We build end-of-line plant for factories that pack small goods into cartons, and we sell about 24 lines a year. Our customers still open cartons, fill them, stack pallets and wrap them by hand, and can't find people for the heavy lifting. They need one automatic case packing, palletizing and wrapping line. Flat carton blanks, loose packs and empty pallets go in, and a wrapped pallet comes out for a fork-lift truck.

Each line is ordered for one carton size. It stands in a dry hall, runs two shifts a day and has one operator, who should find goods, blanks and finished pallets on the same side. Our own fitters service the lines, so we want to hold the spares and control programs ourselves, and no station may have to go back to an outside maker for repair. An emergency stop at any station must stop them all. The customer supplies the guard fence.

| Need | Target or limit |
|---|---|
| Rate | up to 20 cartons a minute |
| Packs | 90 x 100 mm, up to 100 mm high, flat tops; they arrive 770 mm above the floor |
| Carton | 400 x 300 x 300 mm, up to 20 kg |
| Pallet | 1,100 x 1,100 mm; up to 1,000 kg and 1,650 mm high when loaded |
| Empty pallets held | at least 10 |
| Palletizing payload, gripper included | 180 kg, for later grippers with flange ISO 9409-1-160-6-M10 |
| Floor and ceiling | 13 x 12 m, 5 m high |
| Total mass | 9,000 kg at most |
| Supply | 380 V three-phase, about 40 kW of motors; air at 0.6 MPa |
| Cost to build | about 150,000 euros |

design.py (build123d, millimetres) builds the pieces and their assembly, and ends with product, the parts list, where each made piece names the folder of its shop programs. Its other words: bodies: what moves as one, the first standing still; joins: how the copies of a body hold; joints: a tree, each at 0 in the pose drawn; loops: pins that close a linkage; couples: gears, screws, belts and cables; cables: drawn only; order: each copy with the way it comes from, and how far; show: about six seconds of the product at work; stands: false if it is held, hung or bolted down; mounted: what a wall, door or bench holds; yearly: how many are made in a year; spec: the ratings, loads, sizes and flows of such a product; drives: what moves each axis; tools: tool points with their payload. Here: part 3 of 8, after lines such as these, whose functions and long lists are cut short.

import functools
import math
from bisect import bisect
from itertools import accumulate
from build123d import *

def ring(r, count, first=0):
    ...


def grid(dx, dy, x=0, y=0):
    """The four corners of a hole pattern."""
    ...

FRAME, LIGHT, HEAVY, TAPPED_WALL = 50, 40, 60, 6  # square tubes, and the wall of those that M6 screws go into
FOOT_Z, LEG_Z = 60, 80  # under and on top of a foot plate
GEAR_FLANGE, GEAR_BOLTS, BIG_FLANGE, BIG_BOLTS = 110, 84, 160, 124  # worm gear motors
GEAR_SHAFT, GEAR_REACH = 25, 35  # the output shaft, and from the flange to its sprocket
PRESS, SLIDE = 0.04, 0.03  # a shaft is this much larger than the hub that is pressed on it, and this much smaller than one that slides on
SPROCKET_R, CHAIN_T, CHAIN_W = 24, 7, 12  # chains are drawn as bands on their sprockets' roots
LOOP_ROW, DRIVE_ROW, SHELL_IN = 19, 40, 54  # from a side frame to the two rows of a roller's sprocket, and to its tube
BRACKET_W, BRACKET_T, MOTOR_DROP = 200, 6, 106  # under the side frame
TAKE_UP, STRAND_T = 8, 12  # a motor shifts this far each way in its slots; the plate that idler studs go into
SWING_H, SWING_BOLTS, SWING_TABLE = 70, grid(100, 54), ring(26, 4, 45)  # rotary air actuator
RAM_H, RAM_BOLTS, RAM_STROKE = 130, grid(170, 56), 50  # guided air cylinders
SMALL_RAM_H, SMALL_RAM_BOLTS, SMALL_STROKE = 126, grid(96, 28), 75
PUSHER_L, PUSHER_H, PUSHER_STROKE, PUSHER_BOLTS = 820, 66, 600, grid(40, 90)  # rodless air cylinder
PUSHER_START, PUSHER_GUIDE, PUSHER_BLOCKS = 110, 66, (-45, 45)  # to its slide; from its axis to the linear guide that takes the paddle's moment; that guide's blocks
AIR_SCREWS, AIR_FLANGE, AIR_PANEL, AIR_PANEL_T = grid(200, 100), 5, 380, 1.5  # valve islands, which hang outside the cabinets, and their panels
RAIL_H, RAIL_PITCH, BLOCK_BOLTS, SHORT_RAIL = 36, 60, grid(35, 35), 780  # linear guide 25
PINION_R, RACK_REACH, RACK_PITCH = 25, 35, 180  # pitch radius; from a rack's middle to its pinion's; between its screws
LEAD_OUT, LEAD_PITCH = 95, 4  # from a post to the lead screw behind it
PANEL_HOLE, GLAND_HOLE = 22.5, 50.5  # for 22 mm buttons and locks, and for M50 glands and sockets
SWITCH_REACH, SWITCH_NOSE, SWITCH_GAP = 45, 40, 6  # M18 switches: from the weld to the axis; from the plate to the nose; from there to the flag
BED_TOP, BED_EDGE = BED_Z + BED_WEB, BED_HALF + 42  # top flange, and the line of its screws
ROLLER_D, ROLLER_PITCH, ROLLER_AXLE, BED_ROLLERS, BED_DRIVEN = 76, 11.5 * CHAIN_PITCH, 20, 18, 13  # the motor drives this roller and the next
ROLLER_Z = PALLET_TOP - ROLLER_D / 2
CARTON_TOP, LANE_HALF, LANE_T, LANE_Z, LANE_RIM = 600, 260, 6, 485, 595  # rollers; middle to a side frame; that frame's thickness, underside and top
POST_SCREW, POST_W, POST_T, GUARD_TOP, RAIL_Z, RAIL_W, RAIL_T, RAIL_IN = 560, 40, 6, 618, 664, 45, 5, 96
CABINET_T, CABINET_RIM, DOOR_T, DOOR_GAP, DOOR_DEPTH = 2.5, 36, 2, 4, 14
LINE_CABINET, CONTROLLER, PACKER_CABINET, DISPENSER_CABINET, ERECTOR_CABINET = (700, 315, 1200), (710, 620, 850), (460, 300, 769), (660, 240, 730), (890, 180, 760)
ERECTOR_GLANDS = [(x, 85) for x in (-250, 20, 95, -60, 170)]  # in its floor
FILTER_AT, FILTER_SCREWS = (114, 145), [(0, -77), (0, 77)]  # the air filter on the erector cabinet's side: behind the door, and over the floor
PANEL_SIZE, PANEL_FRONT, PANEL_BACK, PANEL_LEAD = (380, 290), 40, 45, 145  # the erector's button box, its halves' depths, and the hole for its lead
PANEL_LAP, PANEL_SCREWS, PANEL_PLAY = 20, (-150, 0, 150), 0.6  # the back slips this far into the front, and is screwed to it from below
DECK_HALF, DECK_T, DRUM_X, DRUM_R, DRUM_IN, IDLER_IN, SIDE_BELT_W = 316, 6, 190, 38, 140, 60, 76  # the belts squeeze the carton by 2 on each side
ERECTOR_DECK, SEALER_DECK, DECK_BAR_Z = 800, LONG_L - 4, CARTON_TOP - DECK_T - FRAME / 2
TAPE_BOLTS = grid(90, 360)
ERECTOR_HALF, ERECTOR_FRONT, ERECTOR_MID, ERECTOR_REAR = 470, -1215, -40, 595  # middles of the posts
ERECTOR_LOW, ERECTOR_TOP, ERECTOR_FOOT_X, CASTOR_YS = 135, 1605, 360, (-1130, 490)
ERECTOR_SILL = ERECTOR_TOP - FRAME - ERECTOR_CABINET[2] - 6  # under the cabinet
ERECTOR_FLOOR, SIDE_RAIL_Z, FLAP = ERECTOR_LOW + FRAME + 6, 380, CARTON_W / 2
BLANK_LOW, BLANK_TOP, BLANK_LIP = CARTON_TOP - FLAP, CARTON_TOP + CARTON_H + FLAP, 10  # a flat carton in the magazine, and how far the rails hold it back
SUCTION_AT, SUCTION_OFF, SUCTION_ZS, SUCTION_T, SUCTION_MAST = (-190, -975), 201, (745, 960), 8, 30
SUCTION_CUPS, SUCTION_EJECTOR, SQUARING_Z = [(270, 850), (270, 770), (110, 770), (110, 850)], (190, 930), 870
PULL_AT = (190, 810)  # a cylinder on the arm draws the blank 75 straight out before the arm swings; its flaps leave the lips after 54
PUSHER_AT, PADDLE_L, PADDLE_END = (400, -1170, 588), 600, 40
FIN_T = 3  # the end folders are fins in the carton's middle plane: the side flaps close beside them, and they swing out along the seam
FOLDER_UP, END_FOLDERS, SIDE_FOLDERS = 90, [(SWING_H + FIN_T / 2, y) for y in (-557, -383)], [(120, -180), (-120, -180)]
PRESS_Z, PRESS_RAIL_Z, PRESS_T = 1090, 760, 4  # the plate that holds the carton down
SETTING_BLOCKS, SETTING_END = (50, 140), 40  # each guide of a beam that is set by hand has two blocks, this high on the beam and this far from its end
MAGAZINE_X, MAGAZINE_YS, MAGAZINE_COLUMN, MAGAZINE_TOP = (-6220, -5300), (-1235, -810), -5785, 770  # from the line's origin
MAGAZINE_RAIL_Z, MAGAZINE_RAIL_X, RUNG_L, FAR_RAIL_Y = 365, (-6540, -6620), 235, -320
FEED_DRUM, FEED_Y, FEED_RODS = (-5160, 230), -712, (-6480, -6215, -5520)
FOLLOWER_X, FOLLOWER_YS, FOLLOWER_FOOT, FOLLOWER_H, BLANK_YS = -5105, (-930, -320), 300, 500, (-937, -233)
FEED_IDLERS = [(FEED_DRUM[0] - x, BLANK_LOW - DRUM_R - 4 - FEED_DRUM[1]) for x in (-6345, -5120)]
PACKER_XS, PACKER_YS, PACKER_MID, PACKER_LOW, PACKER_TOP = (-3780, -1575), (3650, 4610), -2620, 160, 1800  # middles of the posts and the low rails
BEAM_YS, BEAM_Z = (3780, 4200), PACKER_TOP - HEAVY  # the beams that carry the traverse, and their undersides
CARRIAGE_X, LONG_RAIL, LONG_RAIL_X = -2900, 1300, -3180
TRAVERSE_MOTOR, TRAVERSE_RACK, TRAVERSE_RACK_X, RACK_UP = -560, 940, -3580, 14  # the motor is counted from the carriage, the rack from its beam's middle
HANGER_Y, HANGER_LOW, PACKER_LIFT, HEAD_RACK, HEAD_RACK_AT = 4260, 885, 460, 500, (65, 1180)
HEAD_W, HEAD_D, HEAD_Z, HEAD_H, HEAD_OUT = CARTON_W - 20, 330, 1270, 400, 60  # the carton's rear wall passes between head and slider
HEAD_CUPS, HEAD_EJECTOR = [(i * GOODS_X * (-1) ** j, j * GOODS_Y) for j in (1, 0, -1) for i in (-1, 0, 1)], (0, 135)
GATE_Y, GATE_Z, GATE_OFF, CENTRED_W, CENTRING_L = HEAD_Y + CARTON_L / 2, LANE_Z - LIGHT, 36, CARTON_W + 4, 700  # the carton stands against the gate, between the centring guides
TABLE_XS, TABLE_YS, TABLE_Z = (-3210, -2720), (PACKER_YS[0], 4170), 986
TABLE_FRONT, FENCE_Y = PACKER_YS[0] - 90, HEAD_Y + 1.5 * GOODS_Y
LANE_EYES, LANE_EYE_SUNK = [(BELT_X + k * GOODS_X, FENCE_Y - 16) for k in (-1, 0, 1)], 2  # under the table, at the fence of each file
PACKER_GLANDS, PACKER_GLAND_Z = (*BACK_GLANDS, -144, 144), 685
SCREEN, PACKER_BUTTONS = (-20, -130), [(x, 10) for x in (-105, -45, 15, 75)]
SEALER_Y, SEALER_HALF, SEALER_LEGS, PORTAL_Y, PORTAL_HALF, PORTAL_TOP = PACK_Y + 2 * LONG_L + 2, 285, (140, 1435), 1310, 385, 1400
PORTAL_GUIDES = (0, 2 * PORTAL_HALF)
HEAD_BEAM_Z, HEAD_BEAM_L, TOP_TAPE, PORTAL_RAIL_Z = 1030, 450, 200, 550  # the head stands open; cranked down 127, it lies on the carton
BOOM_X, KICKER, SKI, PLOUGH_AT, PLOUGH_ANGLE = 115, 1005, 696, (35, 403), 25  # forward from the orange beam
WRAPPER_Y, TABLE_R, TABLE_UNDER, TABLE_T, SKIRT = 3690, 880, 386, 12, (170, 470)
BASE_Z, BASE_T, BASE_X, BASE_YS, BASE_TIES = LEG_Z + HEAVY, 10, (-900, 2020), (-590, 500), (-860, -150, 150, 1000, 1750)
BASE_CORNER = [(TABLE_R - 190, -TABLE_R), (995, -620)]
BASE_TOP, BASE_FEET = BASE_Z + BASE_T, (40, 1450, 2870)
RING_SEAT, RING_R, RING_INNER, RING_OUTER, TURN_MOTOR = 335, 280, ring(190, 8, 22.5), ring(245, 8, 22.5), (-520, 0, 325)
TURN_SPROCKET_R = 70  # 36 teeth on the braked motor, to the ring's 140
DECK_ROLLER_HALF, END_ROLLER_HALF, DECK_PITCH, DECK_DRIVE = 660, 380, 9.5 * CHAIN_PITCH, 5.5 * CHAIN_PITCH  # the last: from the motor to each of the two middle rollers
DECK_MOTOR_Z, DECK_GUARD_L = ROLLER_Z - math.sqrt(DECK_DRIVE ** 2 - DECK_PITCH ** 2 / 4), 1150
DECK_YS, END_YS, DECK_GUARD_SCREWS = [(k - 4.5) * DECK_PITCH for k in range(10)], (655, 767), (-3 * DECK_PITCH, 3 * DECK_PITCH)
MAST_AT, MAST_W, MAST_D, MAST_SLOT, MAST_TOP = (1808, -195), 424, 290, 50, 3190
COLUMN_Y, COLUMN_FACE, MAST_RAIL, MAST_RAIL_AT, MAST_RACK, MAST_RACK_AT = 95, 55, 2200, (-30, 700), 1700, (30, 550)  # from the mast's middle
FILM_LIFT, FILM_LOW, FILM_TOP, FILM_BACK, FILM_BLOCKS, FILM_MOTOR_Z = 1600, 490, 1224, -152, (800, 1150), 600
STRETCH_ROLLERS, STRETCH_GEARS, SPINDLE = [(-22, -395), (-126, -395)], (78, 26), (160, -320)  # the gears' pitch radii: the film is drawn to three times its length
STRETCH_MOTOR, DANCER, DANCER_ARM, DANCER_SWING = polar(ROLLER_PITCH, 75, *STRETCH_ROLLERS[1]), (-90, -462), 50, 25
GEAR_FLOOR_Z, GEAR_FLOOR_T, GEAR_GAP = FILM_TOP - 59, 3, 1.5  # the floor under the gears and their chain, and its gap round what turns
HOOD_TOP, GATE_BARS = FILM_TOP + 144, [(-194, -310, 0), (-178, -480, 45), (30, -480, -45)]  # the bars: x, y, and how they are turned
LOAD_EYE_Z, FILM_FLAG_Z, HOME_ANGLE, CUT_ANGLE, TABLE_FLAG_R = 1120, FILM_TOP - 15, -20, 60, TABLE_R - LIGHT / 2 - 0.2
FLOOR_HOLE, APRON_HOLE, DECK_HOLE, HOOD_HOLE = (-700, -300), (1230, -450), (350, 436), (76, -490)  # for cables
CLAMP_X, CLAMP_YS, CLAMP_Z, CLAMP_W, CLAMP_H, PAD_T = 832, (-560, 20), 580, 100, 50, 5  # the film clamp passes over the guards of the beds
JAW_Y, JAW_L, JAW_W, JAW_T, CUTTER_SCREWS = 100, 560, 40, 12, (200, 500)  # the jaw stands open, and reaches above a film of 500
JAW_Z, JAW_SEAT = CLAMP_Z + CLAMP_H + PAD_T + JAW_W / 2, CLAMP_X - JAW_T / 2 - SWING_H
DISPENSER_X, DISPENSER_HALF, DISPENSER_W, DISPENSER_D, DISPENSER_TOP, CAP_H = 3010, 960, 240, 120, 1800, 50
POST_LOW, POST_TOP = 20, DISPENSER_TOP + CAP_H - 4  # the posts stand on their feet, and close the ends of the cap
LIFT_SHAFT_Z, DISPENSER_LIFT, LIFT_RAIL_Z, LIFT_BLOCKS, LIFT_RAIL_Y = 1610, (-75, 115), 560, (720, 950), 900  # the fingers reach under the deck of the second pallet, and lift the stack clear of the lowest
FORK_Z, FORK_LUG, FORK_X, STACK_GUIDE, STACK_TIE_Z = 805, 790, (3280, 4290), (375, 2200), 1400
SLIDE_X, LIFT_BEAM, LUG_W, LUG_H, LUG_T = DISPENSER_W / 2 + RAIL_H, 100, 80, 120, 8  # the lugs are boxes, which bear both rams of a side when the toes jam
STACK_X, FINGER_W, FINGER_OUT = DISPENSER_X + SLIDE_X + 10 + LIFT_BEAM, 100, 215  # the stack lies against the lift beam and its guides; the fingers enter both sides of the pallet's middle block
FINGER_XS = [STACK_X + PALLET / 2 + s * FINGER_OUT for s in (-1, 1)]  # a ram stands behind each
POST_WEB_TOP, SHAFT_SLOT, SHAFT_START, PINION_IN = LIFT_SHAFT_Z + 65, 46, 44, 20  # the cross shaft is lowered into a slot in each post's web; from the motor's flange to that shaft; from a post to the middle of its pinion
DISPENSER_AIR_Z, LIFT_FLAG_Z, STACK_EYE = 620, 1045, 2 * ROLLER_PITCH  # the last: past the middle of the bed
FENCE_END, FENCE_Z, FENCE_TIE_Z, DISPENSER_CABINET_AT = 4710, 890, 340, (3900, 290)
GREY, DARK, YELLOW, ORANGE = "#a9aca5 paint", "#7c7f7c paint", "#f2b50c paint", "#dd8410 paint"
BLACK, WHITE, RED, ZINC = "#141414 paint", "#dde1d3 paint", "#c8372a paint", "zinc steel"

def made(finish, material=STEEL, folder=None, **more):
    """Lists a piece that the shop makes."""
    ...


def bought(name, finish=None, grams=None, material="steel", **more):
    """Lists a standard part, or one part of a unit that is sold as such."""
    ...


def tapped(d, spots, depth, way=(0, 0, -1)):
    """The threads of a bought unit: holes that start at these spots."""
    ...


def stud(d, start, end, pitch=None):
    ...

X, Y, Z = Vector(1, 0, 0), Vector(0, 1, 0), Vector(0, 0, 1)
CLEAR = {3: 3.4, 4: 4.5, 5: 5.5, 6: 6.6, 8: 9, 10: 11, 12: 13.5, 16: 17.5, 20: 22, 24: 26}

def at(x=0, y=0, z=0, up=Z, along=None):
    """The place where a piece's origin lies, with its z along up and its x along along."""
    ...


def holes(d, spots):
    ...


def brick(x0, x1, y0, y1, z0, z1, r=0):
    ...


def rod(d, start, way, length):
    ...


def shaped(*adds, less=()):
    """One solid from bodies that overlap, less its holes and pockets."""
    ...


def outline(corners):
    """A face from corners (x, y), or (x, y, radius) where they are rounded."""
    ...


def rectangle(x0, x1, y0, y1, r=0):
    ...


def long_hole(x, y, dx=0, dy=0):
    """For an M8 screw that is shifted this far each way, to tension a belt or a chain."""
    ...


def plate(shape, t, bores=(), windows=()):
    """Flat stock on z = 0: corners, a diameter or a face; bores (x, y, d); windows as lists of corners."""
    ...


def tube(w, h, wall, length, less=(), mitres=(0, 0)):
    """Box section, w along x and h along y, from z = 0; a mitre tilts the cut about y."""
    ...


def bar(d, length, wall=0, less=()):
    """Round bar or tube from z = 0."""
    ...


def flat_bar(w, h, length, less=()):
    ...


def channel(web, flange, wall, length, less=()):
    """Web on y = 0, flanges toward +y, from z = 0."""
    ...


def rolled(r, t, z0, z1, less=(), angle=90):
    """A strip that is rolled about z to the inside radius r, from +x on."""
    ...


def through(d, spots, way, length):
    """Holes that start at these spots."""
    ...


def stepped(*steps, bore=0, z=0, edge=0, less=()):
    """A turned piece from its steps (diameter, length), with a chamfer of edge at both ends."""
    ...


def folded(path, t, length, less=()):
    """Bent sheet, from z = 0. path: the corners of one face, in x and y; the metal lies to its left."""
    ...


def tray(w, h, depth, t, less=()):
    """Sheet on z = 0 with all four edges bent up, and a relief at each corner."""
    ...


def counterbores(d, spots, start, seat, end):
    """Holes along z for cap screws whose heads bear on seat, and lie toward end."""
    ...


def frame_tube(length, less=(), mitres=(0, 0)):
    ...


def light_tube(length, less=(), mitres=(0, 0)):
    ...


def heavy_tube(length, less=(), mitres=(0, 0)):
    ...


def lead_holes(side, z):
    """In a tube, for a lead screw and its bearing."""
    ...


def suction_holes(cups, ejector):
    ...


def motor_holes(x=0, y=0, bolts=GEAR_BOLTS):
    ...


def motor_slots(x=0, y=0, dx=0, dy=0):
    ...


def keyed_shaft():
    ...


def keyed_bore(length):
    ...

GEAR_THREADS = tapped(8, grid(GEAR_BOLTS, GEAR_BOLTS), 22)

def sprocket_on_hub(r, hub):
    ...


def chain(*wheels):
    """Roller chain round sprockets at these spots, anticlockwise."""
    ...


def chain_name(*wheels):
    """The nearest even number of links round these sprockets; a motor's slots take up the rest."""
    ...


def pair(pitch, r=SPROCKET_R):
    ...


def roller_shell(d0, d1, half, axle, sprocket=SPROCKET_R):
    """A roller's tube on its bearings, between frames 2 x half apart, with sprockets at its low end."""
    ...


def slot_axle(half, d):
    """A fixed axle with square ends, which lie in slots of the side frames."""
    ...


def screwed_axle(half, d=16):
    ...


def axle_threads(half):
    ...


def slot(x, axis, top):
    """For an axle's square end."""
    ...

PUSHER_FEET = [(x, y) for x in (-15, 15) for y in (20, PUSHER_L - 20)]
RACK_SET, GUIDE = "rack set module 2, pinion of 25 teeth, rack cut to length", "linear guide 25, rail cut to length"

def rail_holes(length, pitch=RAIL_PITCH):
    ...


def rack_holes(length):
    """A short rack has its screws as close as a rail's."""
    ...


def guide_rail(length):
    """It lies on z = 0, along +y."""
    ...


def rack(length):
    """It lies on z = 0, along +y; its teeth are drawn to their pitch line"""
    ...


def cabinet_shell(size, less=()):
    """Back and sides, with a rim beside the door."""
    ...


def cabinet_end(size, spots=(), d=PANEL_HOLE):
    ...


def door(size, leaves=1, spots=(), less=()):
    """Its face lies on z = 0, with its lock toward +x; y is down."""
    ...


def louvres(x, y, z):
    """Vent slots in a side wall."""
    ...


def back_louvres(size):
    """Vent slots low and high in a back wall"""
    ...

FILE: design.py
# ---------------------------------------------------------------------------------------------------------------------
# Case erector
# ---------------------------------------------------------------------------------------------------------------------
ERECTOR_W, ERECTOR_L, ERECTOR_POST = 2 * ERECTOR_HALF - FRAME, ERECTOR_REAR - ERECTOR_FRONT + FRAME, ERECTOR_TOP - ERECTOR_LOW - 2 * FRAME
ERECTOR_TOWER, PANEL_BUTTONS = (-385, 110), (-90, 0, 90)


@made(GREY)
def make_erector_sill():
    return frame_tube(ERECTOR_L)


@made(GREY)
def make_erector_screw_sill():
    return tube(FRAME, FRAME, TAPPED_WALL, ERECTOR_L, lead_holes(FRAME, ERECTOR_MID + LEAD_OUT - ERECTOR_FRONT + FRAME))


@made(GREY)
def make_erector_post():
    return frame_tube(ERECTOR_POST)


@made(GREY)
def make_erector_rail_post():
    return tube(FRAME, FRAME, TAPPED_WALL, ERECTOR_POST, through(6, [(0, FRAME / 2, PRESS_RAIL_Z - ERECTOR_LOW - FRAME + z) for z in rail_holes(SHORT_RAIL)], -Y, TAPPED_WALL))


@made(GREY)
def make_erector_cross_bar():
    return frame_tube(ERECTOR_W)

@made(GREY)
def make_erector_side_rail():
    return frame_tube(ERECTOR_MID - ERECTOR_FRONT - FRAME)


@made("#2b2c2a paint")
def make_erector_floor():
    """It carries the suction arm and the flap folders."""
    return plate(rectangle(FRAME / 2 - ERECTOR_HALF, ERECTOR_HALF - FRAME / 2, ERECTOR_FRONT, ERECTOR_REAR), 6, [(SUCTION_AT[0] + a, SUCTION_AT[1] + b, CLEAR[8]) for a, b in SWING_BOLTS])


@bought("swivel castor 50, weld-on plate", "#cfc9a8 plastic", 260)
def make_castor():
    """It hangs under z = 0, clear of the floor while the feet carry; wheel and fork are one piece"""
    fork = shaped(brick(-24, 24, -24, 24, -4, 0, 4), rod(40, (0, 0, -2), -Z, 18), brick(-16, 16, -14, 26, -62, -18, 4), less=[brick(-12, 12, -20, 40, -70, -26)])
    return shaped(fork, rod(50, (-10, 14, -55), X, 20), rod(8, (-15, 14, -55), X, 30))


@made(GREY)
def make_erector_stub():
    return light_tube(ERECTOR_LOW - LEG_Z)


@made(GREY)
def make_erector_front_panel():
    return tray(ERECTOR_W, ERECTOR_SILL - ERECTOR_LOW - FRAME, 18, 2)


@made(GREY)
def make_erector_cabinet():
    side = ERECTOR_CABINET[0] / 2
    return cabinet_shell(ERECTOR_CABINET, [*back_louvres(ERECTOR_CABINET), *louvres(side, FILTER_AT[0] - 9, FILTER_AT[1] - 60),
                                           *through(CLEAR[5], [(side, FILTER_AT[0] + y, FILTER_AT[1] + z) for y, z in FILTER_SCREWS], -X, CABINET_T)])


@bought("cabinet air filter 122 x 175, with louvred cover and mat", "#e4e6e4 plastic", 120, "plastic")
def make_air_filter():
    """It lies on z = 0, and y is up."""
    slots = [brick(-50, 50, 10 * k - 2, 10 * k + 2, 9, 12) for k in range(-6, 7)]
    return shaped(brick(-61, 61, -87.5, 87.5, 0, 12, 5), less=[brick(-57, 57, -66, 66, 0, 10), *slots, *through(CLEAR[5], FILTER_SCREWS, Z, 12), *through(11, [(*p, 4) for p in FILTER_SCREWS], Z, 8)])


@made(GREY)
def make_erector_cabinet_floor():
    return cabinet_end(ERECTOR_CABINET, ERECTOR_GLANDS, GLAND_HOLE)


@made("#c6c9c2 paint")
def make_erector_cabinet_roof():
    return cabinet_end(ERECTOR_CABINET, [ERECTOR_TOWER])


@made(GREY)
def make_erector_door():
    return door(ERECTOR_CABINET, 2)


@made(GREY)
def make_erector_panel():
    return tray(*PANEL_SIZE, PANEL_FRONT, 2, [*through(PANEL_HOLE, [(x, 0, 0) for x in PANEL_BUTTONS], Z, 2),
                                              *through(CLEAR[3], [(x, -PANEL_SIZE[1] / 2, PANEL_FRONT - PANEL_LAP / 2) for x in PANEL_SCREWS], Y, 2)])


@made(GREY)
def make_erector_panel_back():
    w, h = (side - 4 - PANEL_PLAY for side in PANEL_SIZE)
    return tray(w, h, PANEL_BACK + PANEL_LAP, 2, [*through(3, [(x, h / 2, PANEL_BACK + PANEL_LAP / 2) for x in PANEL_SCREWS], -Y, 2), rod(14, (PANEL_LEAD, 0, 0), Z, 2)])


@made("#3c3f3c paint")
def make_folder_bracket():
    return plate(rectangle(-85, 85, -50, FOLDER_UP), 8, holes(CLEAR[8], SWING_BOLTS))


def swing_flap(reach, width):
    """It lies on an actuator's table at y = 0, and turns out at its reach."""
    return folded([(reach, -width), (reach, 0), (-38, 0)], 4, 76, through(CLEAR[8], [(a, 0, 38 + b) for a, b in SWING_TABLE], -Y, 4))


@made(RED)
def make_flap_folder():
    return swing_flap(CARTON_TOP - ERECTOR_FLOOR - FOLDER_UP + 1, 100)


@made(RED)
def make_end_folder():
    reach = CARTON_TOP - ERECTOR_FLOOR - FOLDER_UP + 4
    return plate(rectangle(-38, 38, -38, reach, 25), FIN_T, holes(CLEAR[8], SWING_TABLE))


@made(DARK)
def make_suction_hub():
    return plate(90, 8, holes(CLEAR[8], SWING_TABLE))


@made(DARK)
def make_suction_mast():
    return bar(SUCTION_MAST, PULL_AT[1] + FOLDER_UP - ERECTOR_FLOOR - SWING_H - 8)


@made("#8a5a1c paint")
def make_suction_plate():
    """x runs along the arm from its mast, and y is up; the cups look toward -z."""
    x, y = PULL_AT
    return plate(rectangle(x - 110, x + 110, *SUCTION_ZS, 15), SUCTION_T, [*suction_holes(SUCTION_CUPS, SUCTION_EJECTOR), *[(x + a, y + b, CLEAR[8]) for a, b in SMALL_RAM_BOLTS]])


NUT_BOLTS = [(-24, 0), (24, 0)]


@made(GREY)
def make_press_beam():
    """An angle across the lane. In the sealer it runs on the guides of both posts, and in the erector on the first alone."""
    nut, spots = LEAD_OUT - RAIL_H, [(0, y + a, SETTING_END + z + b) for y in SETTING_BLOCKS for z in PORTAL_GUIDES for a, b in BLOCK_BOLTS]
    return folded([(0, SETTING_BLOCKS[1] + 30), (0, 0), (100, 0)], 6, PORTAL_GUIDES[1] + 2 * SETTING_END,
                  [*through(CLEAR[6], spots, X, 6), rod(25, (nut, 0, SETTING_END), Y, 6), *through(6, [(nut, 0, SETTING_END + a) for a, _ in NUT_BOLTS], Y, 6)])


@made("#b9bcb0 paint")
def make_press_plate():
    return folded([(-220, 45), (-130, 0), (580, 0)], PRESS_T, 440)


LEAD_SCREW = "lead screw Tr20 x 4 with nut, thrust bearing and hand crank"


@bought(LEAD_SCREW, BLACK, 170)
def make_lead_screw_bearing():
    return shaped(brick(-22, 22, -40, 40, 0, 10, 8), less=[rod(16.1, (0, 0, 0), Z, 10), *through(CLEAR[6], [(0, y, 0) for y in (-30, 30)], Z, 10)])


@bought(LEAD_SCREW, "blackened steel", 1900)
def make_lead_screw():
    return shaped(stepped((20, 700), (16, 10.2), (24, 30), z=-700.1), brick(-9, 9, 0, 110, 28, 40), rod(20, (0, 100, 39), Z, 62))


@bought(LEAD_SCREW, "brass", 260, "brass")
def make_lead_nut():
    return stepped((62, 8), (34, 22), bore=20.1, less=through(CLEAR[6], [(*p, 0) for p in NUT_BOLTS], Z, 8))


MAGAZINE_L = MAGAZINE_X[1] - MAGAZINE_X[0]
MAGAZINE_FEET = (MAGAZINE_L - 30, 250)


@made(GREY)
def make_magazine_sill():
    return heavy_tube(MAGAZINE_L, through(18, [(0, -30, z) for z in MAGAZINE_FEET], Y, 4))


@made(GREY)
def make_magazine_column():
    return tube(280, 80, 3, MAGAZINE_TOP - LEG_Z - HEAVY)


@made(YELLOW)
def make_magazine_cap():
    return tray(292, 92, 22, 2, [rod(18, (0, 0, 0), Z, 2)])


@made(GREY)
def make_feed_guard():
    return plate([(0, 0), (0, 530), (-185, 530, 170), (-185, 0)], 3, windows=[rectangle(-42, -28, 75, 420, 6)])


@made(GREY)
def make_light_beam():
    return light_tube(1150)


@made("#30322f paint", folder="light_beam")
def make_dark_beam():
    return light_tube(1150)


@made("#30322f paint")
def make_magazine_rung():
    return bar(20, RUNG_L)


@made("#5d605c paint")
def make_feed_rod():
    return bar(20, 620)


@made(WHITE)
def make_feed_plate():
    """From the drive drum back along the belt."""
    (far, y), (near, _), back = *FEED_IDLERS, FEED_DRUM[0] - FEED_RODS[0] + 30
    rods = [(FEED_DRUM[0] - x, MAGAZINE_RAIL_Z + 30 - FEED_DRUM[1], 20.1) for x in FEED_RODS]
    return plate([(-62, -62), (70, -62), (150, y - 40), (back, y - 40), (back, y + 30), (near - 30, y + 30), (near - 30, y - 40)], DECK_T,
                 [*motor_holes(), (near, y, CLEAR[8]), *rods], [long_hole(far, y, 2 * TAKE_UP)])


@made(DARK)
def make_blank_follower():
    """It stands on the feed belt behind the stack, and goes forward with it; its 20 kg keep the blanks upright and press them to the lips"""
    corner = at(-10, FOLLOWER_H, 0, X, Z) * plate([(0, 0), (240, 0), (0, 380)], 20)  # cut off, so that its weight lies over the belt
    return folded([(-FOLLOWER_FOOT, 0), (0, 0), (0, FOLLOWER_H)], 6, FOLLOWER_YS[1] - FOLLOWER_YS[0], [corner])


@made(DARK)
def make_follower_shoe():
    """It straddles the far rail"""
    half = LIGHT / 2 + 3
    return folded([(-half, -24), (-half, 0), (half, 0), (half, -24)], 5, FOLLOWER_FOOT / 2)


@made(GREY)
def make_blank_guide():
    """It leads the front blanks sideways into their place"""
    return folded([(0, 0), (70, 0), (130, 25)], 3, BLANK_TOP - BLANK_LOW + 40)


# ---------------------------------------------------------------------------------------------------------------------
# Gantry packer
# ---------------------------------------------------------------------------------------------------------------------
PACKER_L, PACKER_D = PACKER_XS[1] - PACKER_XS[0] - HEAVY, PACKER_YS[1] - PACKER_YS[0] - HEAVY
INFILL = BEAM_Z - PACKER_LOW - HEAVY / 2  # between the low and the top rails
CARRIAGE_Z, APRON_W = BEAM_Z - RAIL_H - 10, PACKER_MID - PACKER_XS[0] - HEAVY - PACKER_CABINET[0]
HANGER_RAIL, HEAD_PINION = HANGER_LOW + 5, (HEAD_RACK_AT[0] + RACK_REACH, HEAD_RACK_AT[1] + 20)
RACK_FACE, TRAVERSE_PINION_Z = BEAM_YS[1] - HEAVY / 2, BEAM_Z + HEAVY / 2 + RACK_UP + RACK_REACH
HEAD_BLOCKS = (HEAD_Z + 152, HEAD_Z + 332)
MOTOR_PLATE_HALF, MOTOR_PLATE_TOP, DRAG_D = 65, 60, 30  # from the traverse motor's axis; the drag chain's width
TOW_X = CARRIAGE_X + TRAVERSE_MOTOR - MOTOR_PLATE_HALF  # the edge of that plate, and of the arm on it that tows the chain


@made(GREY)
def make_packer_post():
    return heavy_tube(BEAM_Z - LEG_Z)


@made(GREY)
def make_packer_mid_post():
    return heavy_tube(INFILL)


@made("#e0680f paint")
def make_packer_door_post():
    return light_tube(INFILL)


@made(GREY)
def make_packer_low_rail():
    return heavy_tube(PACKER_L)


@made("#c6c9c2 paint")
def make_packer_top_rail():
    return heavy_tube(PACKER_L + 2 * HEAVY)


@made(GREY)
def make_packer_end_rail():
    return heavy_tube(PACKER_D)


@made(GREY)
def make_packer_beam():
    start = PACKER_XS[0] + HEAVY / 2
    return tube(HEAVY, HEAVY, TAPPED_WALL, PACKER_L, [*through(6, [(0, -HEAVY / 2, LONG_RAIL_X - start + z) for z in rail_holes(LONG_RAIL)], Y, TAPPED_WALL),
                                                     *through(6, [(-HEAVY / 2, RACK_UP, TRAVERSE_RACK_X - start + z) for z in rack_holes(TRAVERSE_RACK)], X, TAPPED_WALL)])


@made(GREY)
def make_packer_cabinet():
    return cabinet_shell(PACKER_CABINET, [*back_louvres(PACKER_CABINET), *through(GLAND_HOLE, [(x, PACKER_CABINET[1], PACKER_GLAND_Z) for x in PACKER_GLANDS], -Y, 3)])


@made(GREY)
def make_packer_cabinet_end():
    return cabinet_end(PACKER_CABINET)


@made(GREY)
def make_packer_low_door():
    return door(PACKER_CABINET)


@made(GREY)
def make_packer_screen_door():
    return door(PACKER_CABINET, spots=[*PACKER_BUTTONS, (-20, 140)], less=through(CLEAR[5], [(*p, 0) for p in grid(170, 110, *SCREEN)], Z, 2) + [rod(30, (*SCREEN, 0), Z, 2)])


@bought("touch screen 7 inch, 24 V", "#1e2326 plastic", 750, "plastic", threads=tapped(5, grid(170, 110), 12, Z))
def make_touch_screen():
    return shaped(brick(-102, 102, -73, 73, 0, 22, 6), less=[brick(-78, 78, -47, 47, 21, 22), *through(5, grid(170, 110), Z, 14)])


@made("#eda40e paint")
def make_packer_trim():
    return flat_bar(30, 3, 460)


@made(DARK)
def make_packer_apron():
    return tray(APRON_W, 480, 10, 1.5)


@made("#8b8d84 paint")
def make_grouping_table():
    """The blue belt pushes the goods over it in three files, up to the fence."""
    return plate(rectangle(TABLE_XS[0] - FRAME / 2, TABLE_XS[1] + FRAME / 2, 0, 640), 6, [(x, y - TABLE_FRONT, 28) for x, y in LANE_EYES])


@made("#2f312b paint")
def make_lane_divider():
    """Its nose rises from the table"""
    return plate([(TABLE_FRONT + 10, 0), (FENCE_Y, 0), (FENCE_Y, 30), (TABLE_FRONT + 70, 30), (TABLE_FRONT + 10, 18)], 3)


@made(WHITE)
def make_centring_guide():
    """On a guide rail's inner face at y = 0"""
    deep = LANE_HALF + LANE_T - RAIL_IN - RAIL_T / 2 - CENTRED_W / 2
    return folded([(0, 0), (30, 0), (200, deep - 3), (CENTRING_L - 24, deep - 3), (CENTRING_L - 8, 0), (CENTRING_L + 12, 0)], 3, RAIL_W)


@made(YELLOW)
def make_carton_gate():
    """It rises between two rollers"""
    return folded([(0, LANE_RIM - GATE_Z - SMALL_RAM_H), (0, 0), (62, 0)], 4, 240, through(CLEAR[8], [(GATE_OFF + b, 0, 120 + a) for a, b in SMALL_RAM_BOLTS], Y, 4))


@made(WHITE)
def make_packer_air_panel():
    return tray(AIR_PANEL, AIR_PANEL, 30, AIR_PANEL_T, through(CLEAR[5], AIR_SCREWS, Z, AIR_PANEL_T))


SERVO_GEAR = "servo motor 400 V 1.5 kW at 4500 rpm, with planetary gear 1:10, brake and resolver"


@bought(SERVO_GEAR, "#8d908d paint", 7800, threads=GEAR_THREADS)
def make_geared_servo_motor():
    return shaped(brick(-55, 55, -55, 55, -24, 0, 10), rod(92, (0, 0, -20), -Z, 95), brick(-43, 43, -43, 43, -260, -110, 8), brick(-20, 20, 40, 66, -240, -190, 4),
                  less=[rod(GEAR_SHAFT + 0.1, (0, 0, 0), -Z, 100), *through(8, grid(GEAR_BOLTS, GEAR_BOLTS), -Z, 24)])


@bought(SERVO_GEAR, "steel", 550)
def make_geared_servo_motor_shaft():
    return keyed_shaft()


@bought(GUIDE, "steel", 4200)
def make_long_rail():
    return guide_rail(LONG_RAIL)


@made(GREY)
def make_traverse_motor_plate():
    return plate(rectangle(-MOTOR_PLATE_HALF, MOTOR_PLATE_HALF, CARRIAGE_Z + 10 - TRAVERSE_PINION_Z, MOTOR_PLATE_TOP), BRACKET_T, motor_holes())


@bought(RACK_SET, "blackened steel", 2900)
def make_traverse_rack():
    return rack(TRAVERSE_RACK)


@bought(RACK_SET, "blackened steel", 1350)
def make_head_rack():
    return rack(HEAD_RACK)


@made(DARK)
def make_packer_carriage():
    front, rear, left = BEAM_YS[0] - 40, HANGER_Y + 40, TRAVERSE_MOTOR - 70
    corners = [(-170, front), (170, front), (170, rear), (-170, rear), (-170, RACK_FACE - 10), (left, RACK_FACE - 10), (left, RACK_FACE - 130), (-170, RACK_FACE - 190)]
    return plate(corners, 10, [(x + a, y + b, CLEAR[6]) for x in (-90, 90) for y in BEAM_YS for a, b in BLOCK_BOLTS])


@made(DARK)
def make_packer_hanger():
    """It hangs under the carriage, and carries the lift's guide and motor."""
    return plate(rectangle(-70, 165, HANGER_LOW, CARRIAGE_Z), BRACKET_T, [*motor_holes(*HEAD_PINION), *[(0, HANGER_RAIL + z, 6) for z in rail_holes(SHORT_RAIL)]])


@made(DARK)
def make_head_slider():
    x, z = HEAD_RACK_AT
    return plate(rectangle(-45, x + 10, z, z + HEAD_RACK), 8, [*[(a, h + b, CLEAR[6]) for h in HEAD_BLOCKS for a, b in BLOCK_BOLTS], *[(x, z + h, 6) for h in rack_holes(HEAD_RACK)]])


@made("#8b8d84 paint")
def make_head_shroud():
    return folded([(-HEAD_W / 2, 30), (-HEAD_W / 2, -HEAD_D / 2), (HEAD_W / 2, -HEAD_D / 2), (HEAD_W / 2, 30)], 2, HEAD_H - 20)


@made(DARK)
def make_head_plate():
    return plate(rectangle(-HEAD_W / 2, HEAD_W / 2, -HEAD_D / 2, HEAD_D / 2, 3), 8, suction_holes(HEAD_CUPS, HEAD_EJECTOR))


# ---------------------------------------------------------------------------------------------------------------------
# Sealer and corner pusher
# ---------------------------------------------------------------------------------------------------------------------
@made(GREY)
def make_sealer_leg():
    return frame_tube(DECK_BAR_Z - FRAME / 2 - LEG_Z)


@made(GREY)
def make_sealer_bearer():
    return frame_tube(2 * SEALER_HALF + FRAME)


@made(GREY)
def make_portal_post():
    return tube(HEAVY, HEAVY, TAPPED_WALL, PORTAL_TOP - 180, through(6, [(0, HEAVY / 2, PORTAL_RAIL_Z - 180 + z) for z in rail_holes(SHORT_RAIL)], -Y, TAPPED_WALL))


@made(GREY)
def make_crank_arm():
    return tube(HEAVY, HEAVY, TAPPED_WALL, LEAD_OUT + 50, lead_holes(HEAVY, LEAD_OUT))


@made("#e89a0c paint")
def make_portal_beam():
    return tube(HEAVY, 170, 3, 2 * PORTAL_HALF - HEAVY - 20)


@made("#c6c9c2 paint")
def make_sealer_head():
    """A channel that reaches forward from the portal beam, and carries the top tape head."""
    return folded([(-100, 95), (-100, 0), (100, 0), (100, 95)], DECK_T, HEAD_BEAM_L, [
        brick(-34, 34, -1, DECK_T + 1, TOP_TAPE - 165, TOP_TAPE + 165), *through(6, [(x, 0, TOP_TAPE + z) for x, z in TAPE_BOLTS], Y, DECK_T)])


@made(DARK)
def make_flap_ski():
    """It hangs from the boom, folds the leading flap, and holds both end flaps down until the ploughs lay the side flaps over them."""
    cuts = [[(-1, 22), (190, 22), (205, 140), (205, 171), (-1, 171)], [(220, 7), (266, 7), (266, 140)]]
    return folded([(BOOM_X + LIGHT / 2, 170), (-2.5, 170), (-2.5, 8)], 5, 265, [at(150, 0, 0, -X, Z) * plate(corners, 160) for corners in cuts])


@made("#e0680f paint")
def make_kicker():
    return swing_flap(285, 100)


@made(DARK)
def make_plough():
    return plate([(0, 0), (56, 0), (56, -DECK_T), (70, -DECK_T), (340, 124, 4), (340, 144, 4), (0, 54)], 6)


@made(GREY)
def make_pusher_bed():
    return plate(rectangle(-PUSHER_GUIDE - 14, 45, 0, PUSHER_L), 8, holes(CLEAR[8], PUSHER_FEET))


@made(GREY)
def make_guide_riser():
    """It lifts the paddle's guide to the height of the cylinder's slide"""
    high = PUSHER_H - RAIL_H
    return flat_bar(20, high, SHORT_RAIL, through(6, [(0, high / 2, z) for z in rail_holes(SHORT_RAIL)], -Y, 16))


@made(GREY)
def make_paddle():
    """Either end goes on a cylinder's slide and on the blocks beside it."""
    ends = [(PADDLE_END, 1), (PADDLE_L - PADDLE_END, -1)]
    return folded([(-74, 0), (88, 0), (88, 70)], 5, PADDLE_L, [
        *through(CLEAR[8], [(b, 0, z + a) for a, b in PUSHER_BOLTS for z, _ in ends], Y, 5),
        *through(CLEAR[6], [(x + b, 0, z + s * PUSHER_GUIDE + a) for a, b in BLOCK_BOLTS for x in PUSHER_BLOCKS for z, s in ends], Y, 5)])


# ---------------------------------------------------------------------------------------------------------------------
# Turntable wrapper
# ---------------------------------------------------------------------------------------------------------------------
@made("#8d908d paint")
def make_wrapper_sill():
    return heavy_tube(BASE_X[1] - BASE_X[0], through(18, [(0, -30, z) for z in BASE_FEET], Y, 4))


@made("#8d908d paint")
def make_wrapper_tie():
    return heavy_tube(BASE_YS[1] - BASE_YS[0] - HEAVY)


@made("#a3a6a5 paint")
def make_wrapper_floor():
    return plate([(BASE_X[0], 0), (BASE_X[0], -620), (-640, -TABLE_R), *BASE_CORNER, (BASE_CORNER[1][0], 0)], BASE_T, [(*FLOOR_HOLE, 30)])


@made("#a3a6a5 paint")
def make_wrapper_apron():
    return plate(rectangle(BASE_CORNER[1][0], BASE_X[1], BASE_YS[0] - HEAVY / 2, BASE_YS[1] + HEAVY / 2), BASE_T, [(*APRON_HOLE, 40)])


@made(DARK)
def make_ring_pedestal():
    return tube(250, 250, 8, RING_SEAT - 15 - BASE_TOP, [rod(24, (0, 0, 30), X, 130)])


@made(DARK)
def make_ring_seat():
    return plate(440, 15, [(0, 0, 50.5), *holes(12, RING_INNER), *holes(5, ring(34, 2))])


@made(DARK)
def make_motor_bridge():
    return folded([(-140, BASE_TOP), (-140, TURN_MOTOR[2]), (140, TURN_MOTOR[2]), (140, BASE_TOP)], BRACKET_T, 130, [rod(56, (0, TURN_MOTOR[2], 65), Y, 6), *[at(0, TURN_MOTOR[2], 65, Y, X) * plate(hole, 6) for hole in motor_slots(dx=TAKE_UP)]])


SLEWING = "slewing ring 330 x 560 with 140 chain teeth 08B"


@bought(SLEWING, "blackened steel", 17000)
def make_slewing_inner_ring():
    return stepped((430, 14), (442, 12), (430, 10), bore=330, less=counterbores(12, RING_INNER, 0, 21, 36))


@bought(SLEWING, "blackened steel", 30000, threads=tapped(12, [(*p, TABLE_UNDER - RING_SEAT) for p in RING_OUTER], 26))
def make_slewing_outer_ring():
    high = TABLE_UNDER - RING_SEAT
    return stepped((540, 13), (2 * RING_R, CHAIN_W), (540, high - 31), bore=430.2, z=6, less=[rod(442.2, (0, 0, 13.9), Z, 12.2), *through(12, [(*p, high) for p in RING_OUTER], -Z, 28)])


@bought("sprocket 08B, 36 teeth, keyed bore 25", "blackened steel", 1800)
def make_turntable_sprocket():
    return sprocket_on_hub(TURN_SPROCKET_R, 70)


@bought("roller chain 08B-1, 176 pitches", "blackened steel", 1510)
def make_turntable_chain():
    return chain((0, 0, RING_R), (*TURN_MOTOR[:2], TURN_SPROCKET_R))


SLIP_RING = "slip ring 50 mm, 12 ways, 400 V 10 A, with two air passages"


@bought(SLIP_RING, "aluminium", 350, "aluminium")
def make_slip_ring_case():
    return stepped((50, 70), (82, 4), z=-70, less=[rod(20.1, (0, 0, -60), Z, 70), rod(36.1, (0, 0, -50.1), Z, 40.2), *through(CLEAR[5], [(*p, 0) for p in ring(34, 2)], Z, 4)])


@bought(SLIP_RING, "#17181a plastic", 90, "plastic")
def make_slip_ring_rotor():
    return shaped(rod(20, (0, 0, -59), Z, 100), rod(36, (0, 0, -50), Z, 40), brick(-12, 12, -12, 12, 40, 66))


@made(ORANGE)
def make_table_half():
    half = Circle(TABLE_R).face() & outline([(-900, 0), (-12.2, 0), (-12.2, 12.2), (12.2, 12.2), (12.2, 0), (900, 0), (900, 900), (-900, 900)])
    return plate(half, TABLE_T, holes(CLEAR[12], RING_OUTER[:4]))


@made(ORANGE)
def make_table_skirt():
    return rolled(TABLE_R, 3, *SKIRT)


def table_frame(ys, margin, bores=()):
    low, x0, x1 = TABLE_UNDER + TABLE_T, ys[0] - margin, ys[-1] + margin
    return plate([(x0, low), (x1, low), (x1, BED_TOP), *[p for y in ys for p in slot(y, ROLLER_Z, BED_TOP)][::-1], (x0, BED_TOP)], BRACKET_T, bores)


@made(ORANGE)
def make_table_frame():
    return table_frame(DECK_YS, 30, [*motor_holes(0, DECK_MOTOR_Z), (*DECK_HOLE, GLAND_HOLE), *[(y, ROLLER_Z, 6) for y in DECK_GUARD_SCREWS]])


@made(ORANGE)
def make_table_end_frame():
    return table_frame(END_YS, 20)


@made("#f6d783 paint")
def make_table_guard():
    mid = DECK_GUARD_L / 2
    return folded([(0, 480), (0, 562), (70, 562)], 2, DECK_GUARD_L, [brick(-3, 1, 470, 528, mid - 62, mid + 62), *through(CLEAR[6], [(0, ROLLER_Z, mid + y) for y in DECK_GUARD_SCREWS], -X, 2)])


@made(YELLOW)
def make_film_clamp():
    return tube(CLAMP_W, CLAMP_H, 3, CLAMP_YS[1] - CLAMP_YS[0])


@bought("rubber strip 12 x 5, self-adhesive, 400 long", "black rubber", 30, "rubber")
def make_clamp_pad():
    return brick(-JAW_T / 2, JAW_T / 2, -JAW_L, 400 - JAW_L, 0, PAD_T)


@made(ORANGE)
def make_jaw_bracket():
    """It stands on the table, and carries the clamp and the jaw's actuator."""
    low, top = TABLE_UNDER + TABLE_T - JAW_Z, CLAMP_Z + CLAMP_H - JAW_Z
    return plate([(-400, low), (85, low), (85, 50, 10), (-85, 50, 10), (-85, top), (-400, top, 10)], 8, holes(CLEAR[8], SWING_BOLTS))


DECK_ROLLER, END_ROLLER = "pallet conveyor roller 76 x 1260 with double sprocket, 6204 bearings", "pallet conveyor roller 76 x 750, 6204 bearings"

@bought(DECK_ROLLER, ZINC, 3250)
def make_deck_axle():
    return slot_axle(DECK_ROLLER_HALF, ROLLER_AXLE)


@bought(DECK_ROLLER, "#d6d6d6 paint", 7800)
def make_deck_roller():
    return roller_shell(ROLLER_D, ROLLER_D, DECK_ROLLER_HALF, ROLLER_AXLE)


@bought(END_ROLLER, ZINC, 1900)
def make_end_axle():
    return slot_axle(END_ROLLER_HALF, ROLLER_AXLE)


@bought(END_ROLLER, "#d6d6d6 paint", 4800)
def make_end_roller():
    return roller_shell(ROLLER_D, ROLLER_D, END_ROLLER_HALF, ROLLER_AXLE, 0)


@bought(chain_name(*pair(DECK_PITCH)), "blackened steel", 280)
def make_deck_chain():
    return chain(*pair(DECK_PITCH))


@bought(chain_name(*pair(DECK_DRIVE)), "blackened steel", 210)
def make_deck_drive_chain():
    return chain(*pair(DECK_DRIVE))


MAST_SCREWS, MAST_L = (-90, 90), MAST_TOP - BASE_TOP


@made("#8b8d89 paint")
def make_mast_shell():
    return channel(MAST_D, (MAST_W - MAST_SLOT) / 2, 4, MAST_L, through(CLEAR[8], [(x, 0, z) for x in MAST_SCREWS for z in (10, MAST_L - 10)], Y, 4))


@made("#e4e4e2 paint")
def make_mast_end():
    x, y = MAST_W / 2 - 4, MAST_D / 2 - 4.5
    return shaped(plate(rectangle(-x, x, -y, y, 5), 20), less=[rod(8, (s * x, v, 10), -s * X, 24) for s in (1, -1) for v in MAST_SCREWS])


@made(BLACK)
def make_mast_column():
    spots = [(x, -40, z0 + z - BASE_TOP - 20) for (x, z0), row in ((MAST_RAIL_AT, rail_holes(MAST_RAIL)), (MAST_RACK_AT, rack_holes(MAST_RACK))) for z in row]
    return tube(100, 80, TAPPED_WALL, MAST_L - 40, through(6, spots, Y, TAPPED_WALL))


@bought(GUIDE, "steel", 7100)
def make_mast_rail():
    return guide_rail(MAST_RAIL)


@bought(RACK_SET, "blackened steel", 5200)
def make_mast_rack():
    return rack(MAST_RACK)


MAST_PINION_X = MAST_RACK_AT[0] + RACK_REACH


@made(BLACK)
def make_film_slider():
    """Its ear is the flag of the limit switches."""
    low, ear = FILM_MOTOR_Z - 62, 2 * FILM_FLAG_Z - FILM_TOP
    return plate([(-65, low), (130, low), (130, FILM_TOP), (-110, FILM_TOP), (-110, ear), (-65, ear)], BRACKET_T,
                 [*motor_holes(MAST_PINION_X, FILM_MOTOR_Z), *[(MAST_RAIL_AT[0] + a, z + b, CLEAR[6]) for z in FILM_BLOCKS for a, b in BLOCK_BOLTS]])


@made(BLACK)
def make_film_tongue():
    return plate(rectangle(FILM_BACK, COLUMN_FACE - RAIL_H - BRACKET_T, 760, FILM_TOP), 12)


@made("#d9820e paint")
def make_film_back_plate():
    return plate(rectangle(-208, 60, FILM_LOW, FILM_TOP), 8)


FILM_SCREWS = [*STRETCH_ROLLERS, DANCER, *(p[:2] for p in GATE_BARS)]
FILM_AXLES = holes(CLEAR[8], FILM_SCREWS)


@made("#f2a90c paint")
def make_film_foot_plate():
    """A roll of 280 passes up through its notch."""
    notch = [(60, -440), (10, -380), (10, -260), (60, -200)]
    return plate([(-208, FILM_BACK), (-208, -470), (-140, -540), (-8, -540), (60, -470), *notch, (60, FILM_BACK)], 10, FILM_AXLES)


HOOD = (-208, 208, -520, FILM_BACK)
HOOD_MID = (HOOD[2] + HOOD[3]) / 2


@made("#f2a90c paint")
def make_film_top_plate():
    flat = plate(rectangle(*HOOD, 3), 12, [*FILM_AXLES, motor_holes(*STRETCH_MOTOR)[0], (*SPINDLE, 12), (*HOOD_HOLE, 16)], motor_slots(*STRETCH_MOTOR, dy=TAKE_UP))
    return shaped(flat, less=[rod(5, (s * HOOD[1], HOOD_MID, 6), -s * X, 16) for s in (1, -1)])


@made("#f7b90c paint")
def make_film_hood():
    """It covers the motor, and its skirt reaches lower, round the gears and their chain to the floor under them"""
    return tray(2 * HOOD[1] + 4.2, HOOD[3] - HOOD[2] + 4.2, HOOD_TOP - GEAR_FLOOR_Z, 2,
                [rod(CLEAR[5], (-220, 0, HOOD_TOP - FILM_TOP - 6), X, 440), brick(-8, 8, -200, -170, HOOD_TOP - FILM_TOP - 2, 300)])  # the notch passes over the tongue


@made("#f2a90c paint")
def make_gear_floor():
    """It closes the hood from below. The gate bars carry it, and it comes out to the front with them and the rollers"""
    turning = [*holes(90, STRETCH_ROLLERS), (*DANCER, 20), (*SPINDLE, 40)]
    flat = plate(rectangle(*HOOD[:3], FILM_BACK - 8, 3), GEAR_FLOOR_T, [*[(x, y, d + 2 * GEAR_GAP) for x, y, d in turning], (*HOOD_HOLE, 17)])
    return shaped(flat, less=[Pos(x, y) * Rot(0, 0, turn) * flat_bar(16.2, 50.2, GEAR_FLOOR_T) for x, y, turn in GATE_BARS])


@made("#f2a90c paint")
def make_film_gate_bar():
    length = FILM_TOP - FILM_LOW
    return flat_bar(16, 50, length, [rod(8, (0, 0, 0), Z, 24), rod(8, (0, 0, length), -Z, 24)])


FILM_HALF = (FILM_TOP - FILM_LOW) / 2
STRETCH_SET = "pre-stretch gearbox with its two rubber rollers 90 x 730: spur gears module 2 of 78 and 26 teeth, sprocket of 13"
DANCER_SET = "dancer 730 long, with roller 36, torsion spring, stops and angle sensor 24 V"


@bought(STRETCH_SET, ZINC, 1150, threads=axle_threads(FILM_HALF))
def make_film_axle():
    return screwed_axle(FILM_HALF)


def film_roller(gear):
    """Its gear is drawn to the pitch circle"""
    return shaped(roller_shell(90, 90, FILM_HALF, 16), stepped((2 * gear - 0.4, 12), bore=16.1, z=DRIVE_ROW - 6 - FILM_HALF))


@bought(STRETCH_SET, "#b8450e rubber", 4600, "aluminium")
def make_slow_film_roller():
    return film_roller(STRETCH_GEARS[0])


@bought(STRETCH_SET, "black rubber", 2900, "aluminium")
def make_fast_film_roller():
    return film_roller(STRETCH_GEARS[1])


DANCER_LOW, DANCER_HIGH = 30 - FILM_HALF, FILM_HALF - 60  # the outsides of its arm's cheeks


def dancer_lug(r0, r1, angle):
    return Rot(0, 0, 180 - angle / 2) * rolled(r0, r1 - r0, DANCER_LOW, DANCER_LOW + 11, angle=angle)


@bought(DANCER_SET, ZINC, 1450, threads=axle_threads(FILM_HALF))
def make_dancer_pivot():
    """The spring and the sensor lie in its foot."""
    post = stepped((44, 29.9), (16, DANCER_HIGH - DANCER_LOW + 0.2), (20, 59.9), z=-FILM_HALF, less=[rod(8, (0, 0, s * FILM_HALF), -s * Z, 22) for s in (1, -1)])
    return shaped(post, Pos(0, 0, -1) * dancer_lug(14, 21, 40))


@bought(DANCER_SET, "aluminium", 750, "aluminium")
def make_dancer_arm():
    cheeks = [brick(0, DANCER_ARM + 10, -10, 10, z, z + 11) for z in (DANCER_LOW, DANCER_HIGH - 11)]
    posts = [rod(d, (x, 0, DANCER_LOW), Z, DANCER_HIGH - DANCER_LOW) for x, d in ((0, 24), (DANCER_ARM, 12))]
    return shaped(rod(44, (0, 0, DANCER_LOW), Z, 11), *cheeks, *posts, less=[rod(16.1, (0, 0, -FILM_HALF), Z, 2 * FILM_HALF), dancer_lug(13, 23, 40 + 2 * DANCER_SWING)])


@bought(DANCER_SET, "aluminium", 700, "aluminium")
def make_dancer_roller():
    return stepped((36, DANCER_HIGH - DANCER_LOW - 22.2), bore=12.1, z=DANCER_LOW + 11.1)


@bought("expanding film spindle for 76 cores, stud M12", "#17181a plastic", 1900, "plastic", threads=stud(12, 0, -12))
def make_film_spindle():
    return stepped((12, 12), (40, 100), (110, 14), (76, 300), z=-12)  # a roll of 500 then laps the pallet by 80


@made("#8f928b paint")
def make_cutter_post():
    return heavy_tube(1120)


@made("#d9920e paint")
def make_cutter_gusset():
    return plate([(-30, 0), (150, 0), (150, 30), (30, 380), (-30, 380)], 8)


@made("#c8700c paint")
def make_cutter_bracket():
    """A hood on the bar's end, round the eye that stops the table before a carton that overhangs the pallet can strike."""
    return folded([(-90, 70), (0, 70), (0, -70), (-90, -70)], 6, 130)


@made("#f3c04c paint")
def make_cutter_arm():
    """The clamp's jaw. Its edge toward -x gathers the film, and presses it on the pad."""
    half = JAW_W / 2
    return plate([(-38, -38, 25), (38, -38, 25), (38, 38), (half, 160), (half, JAW_L, 8), (-half, JAW_L, 8), (-half, 44), (-38, 26)], JAW_T,
                 [*holes(CLEAR[8], SWING_TABLE), *[(0, y, CLEAR[6]) for y in CUTTER_SCREWS]])


@bought("hot-wire film cutter 24 V 60 W, 450 long", YELLOW, 600, "aluminium", threads=tapped(6, [(0, y, 0) for y in CUTTER_SCREWS], 12))
def make_film_cutter():
    """It lies under z = 0, on the jaw's side toward the load; its wire leads the jaw's edge by 2."""
    start, wire = JAW_L - 450, -JAW_W / 2 - 1
    return shaped(brick(-10, JAW_W / 2, start, JAW_L, -24, 0), *through(8, [(0, y, -16) for y in (start + 10, JAW_L - 10)], -X, 2 - wire), rod(2, (wire, start + 10, -16), Y, 430),
                  less=through(6, [(0, y, 0) for y in CUTTER_SCREWS], -Z, 14))


# ---------------------------------------------------------------------------------------------------------------------
# Pallet dispenser
# ---------------------------------------------------------------------------------------------------------------------
def dispenser_post(side, bolts, more=()):
    """The guide lies on the flange that looks to the stack."""
    spots = [(side * DISPENSER_W / 2, DISPENSER_HALF - LIFT_RAIL_Y, LIFT_RAIL_Z - POST_LOW + z) for z in rail_holes(SHORT_RAIL)]
    return channel(DISPENSER_W, DISPENSER_D, BRACKET_T, POST_TOP - POST_LOW,
                   [*through(6, spots, -side * X, BRACKET_T), *[rod(d, (x, 0, z), Y, BRACKET_T) for x, z, d in [*motor_holes(0, LIFT_SHAFT_Z - POST_LOW, bolts), *more]]])


@made("#8b8d89 paint")
def make_dispenser_near_post():
    return dispenser_post(1, BIG_BOLTS)


@made("#3a3c39 paint")
def make_dispenser_far_post():
    return dispenser_post(-1, GEAR_BOLTS, [(x, DISPENSER_AIR_Z - POST_LOW + z, 5) for x, z in AIR_SCREWS])


@made(DARK)
def make_post_web():
    """It closes a post into a box, so that the stack can't twist it, and carries the cross shaft's bearing beside the pinion"""
    half = DISPENSER_W / 2 - BRACKET_T
    return plate(rectangle(-half, half, POST_LOW, POST_WEB_TOP), BRACKET_T, [(0, LIFT_SHAFT_Z, SHAFT_SLOT), *holes(CLEAR[8], grid(GEAR_BOLTS, GEAR_BOLTS, 0, LIFT_SHAFT_Z))],
                 [rectangle(-SHAFT_SLOT / 2, SHAFT_SLOT / 2, LIFT_SHAFT_Z, POST_WEB_TOP)])


@made("#f3c25a paint")
def make_dispenser_cap():
    return folded([(-DISPENSER_W / 2, 0), (-DISPENSER_W / 2, CAP_H), (DISPENSER_W / 2, CAP_H), (DISPENSER_W / 2, 0)], 3, 2 * DISPENSER_HALF)


PINION_Y = DISPENSER_HALF - DISPENSER_D - PINION_IN
SHAFT_L, LIFT_BAR_Y = 2 * DISPENSER_HALF - SHAFT_START - BRACKET_T - 5, PINION_Y - 10


def parallel_key(z0, z1):
    """DIN 6885, 8 x 7, in the keyway of a shaft of 25."""
    return brick(GEAR_SHAFT / 2 - 4, GEAR_SHAFT / 2 + 3, -4, 4, z0, z1)


@bought(f"keyed shaft 25 x {SHAFT_L}, C45", "steel", 7200)
def make_cross_shaft():
    """Its keyway runs through; the pinions' key lies in it between the bearings."""
    middle, reach = DISPENSER_HALF - SHAFT_START, PINION_Y + 20
    return shaped(stepped((GEAR_SHAFT - SLIDE, SHAFT_L), edge=1, less=[parallel_key(0, SHAFT_L)]), parallel_key(middle - reach, middle + reach))


@bought("rigid clamp coupling 25, keyed", "blackened steel", 650)
def make_coupling():
    """With the key for the cross shaft's end."""
    return shaped(stepped((50, 66), z=12, less=keyed_bore(SHAFT_START) + [rod(GEAR_SHAFT, (0, 0, 0), Z, 80)]), parallel_key(SHAFT_START + 2, 78))


@bought("clamp collar 25 x 42, with keyway", "blackened steel", 80)
def make_shaft_collar():
    return stepped((42, 12), less=keyed_bore(12))


RACK_Z = LIFT_SHAFT_Z + 45 - HEAD_RACK - DISPENSER_LIFT[0]  # the rack runs 45 or more past its pinion at both ends


@made(ORANGE)
def make_lift_slide():
    """Its ear is the flag of the level switches."""
    edge, tip, low, high = DISPENSER_HALF - 10, DISPENSER_HALF + SWITCH_REACH + 20, LIFT_FLAG_Z - 15, LIFT_FLAG_Z + 15
    return plate([(600, 660), (edge, 660), (edge, low), (tip, low), (tip, high), (edge - 30, high), (edge - 80, 1010), (600, 1010)], 10,
                 [(LIFT_RAIL_Y + a, z + b, CLEAR[6]) for z in LIFT_BLOCKS for a, b in BLOCK_BOLTS])


@made(ORANGE)
def make_lift_bar():
    edge, top = RACK_REACH - 10, RACK_Z + HEAD_RACK
    return plate([(edge, 760), (SLIDE_X, 760), (SLIDE_X, 1010), (105, top), (edge, top)], 10, [(RACK_REACH, RACK_Z + z, 6) for z in rack_holes(HEAD_RACK)])


@made(ORANGE)
def make_lift_beam():
    return tube(LIFT_BEAM, LIFT_BEAM, 6, 2 * FORK_LUG)


@made(ORANGE)
def make_fork_lug():
    """The rams lie on its face toward +y; their screws go in through the larger holes behind."""
    root = STACK_X - LIFT_BEAM
    spots = [(b, 0, x - root + a) for x in FINGER_XS for a, b in RAM_BOLTS]
    return tube(LUG_H, LUG_W, LUG_T, FINGER_XS[1] + 115 - root, [*through(CLEAR[10], spots, Y, LUG_W), *through(18, spots, -Y, LUG_W)])


@made("#d9940c paint")
def make_stack_guide():
    return light_tube(STACK_GUIDE[1] - FORK_Z - LIFT_BEAM / 2)


@made("#d9940c paint")
def make_stack_tie():
    return light_tube(2 * STACK_GUIDE[0] - LIGHT)


@made("#d9940c paint")
def make_fork_arm():
    return channel(100, 40, 6, FORK_X[1] - FORK_X[0], through(CLEAR[10], [(b, 0, x - FORK_X[0] + a) for x in FINGER_XS for a, b in RAM_BOLTS], Y, 6))


@made("#d9940c paint")
def make_fork_finger():
    return folded([(0, 1180), (0, 713), (55, 713)], 10, FINGER_W)


FENCE_L = FENCE_END - DISPENSER_X - 40


@made(DARK)
def make_fence_rail():
    return light_tube(FENCE_L)


@made("#8d908d paint")
def make_dispenser_cabinet():
    return cabinet_shell(DISPENSER_CABINET, back_louvres(DISPENSER_CABINET))
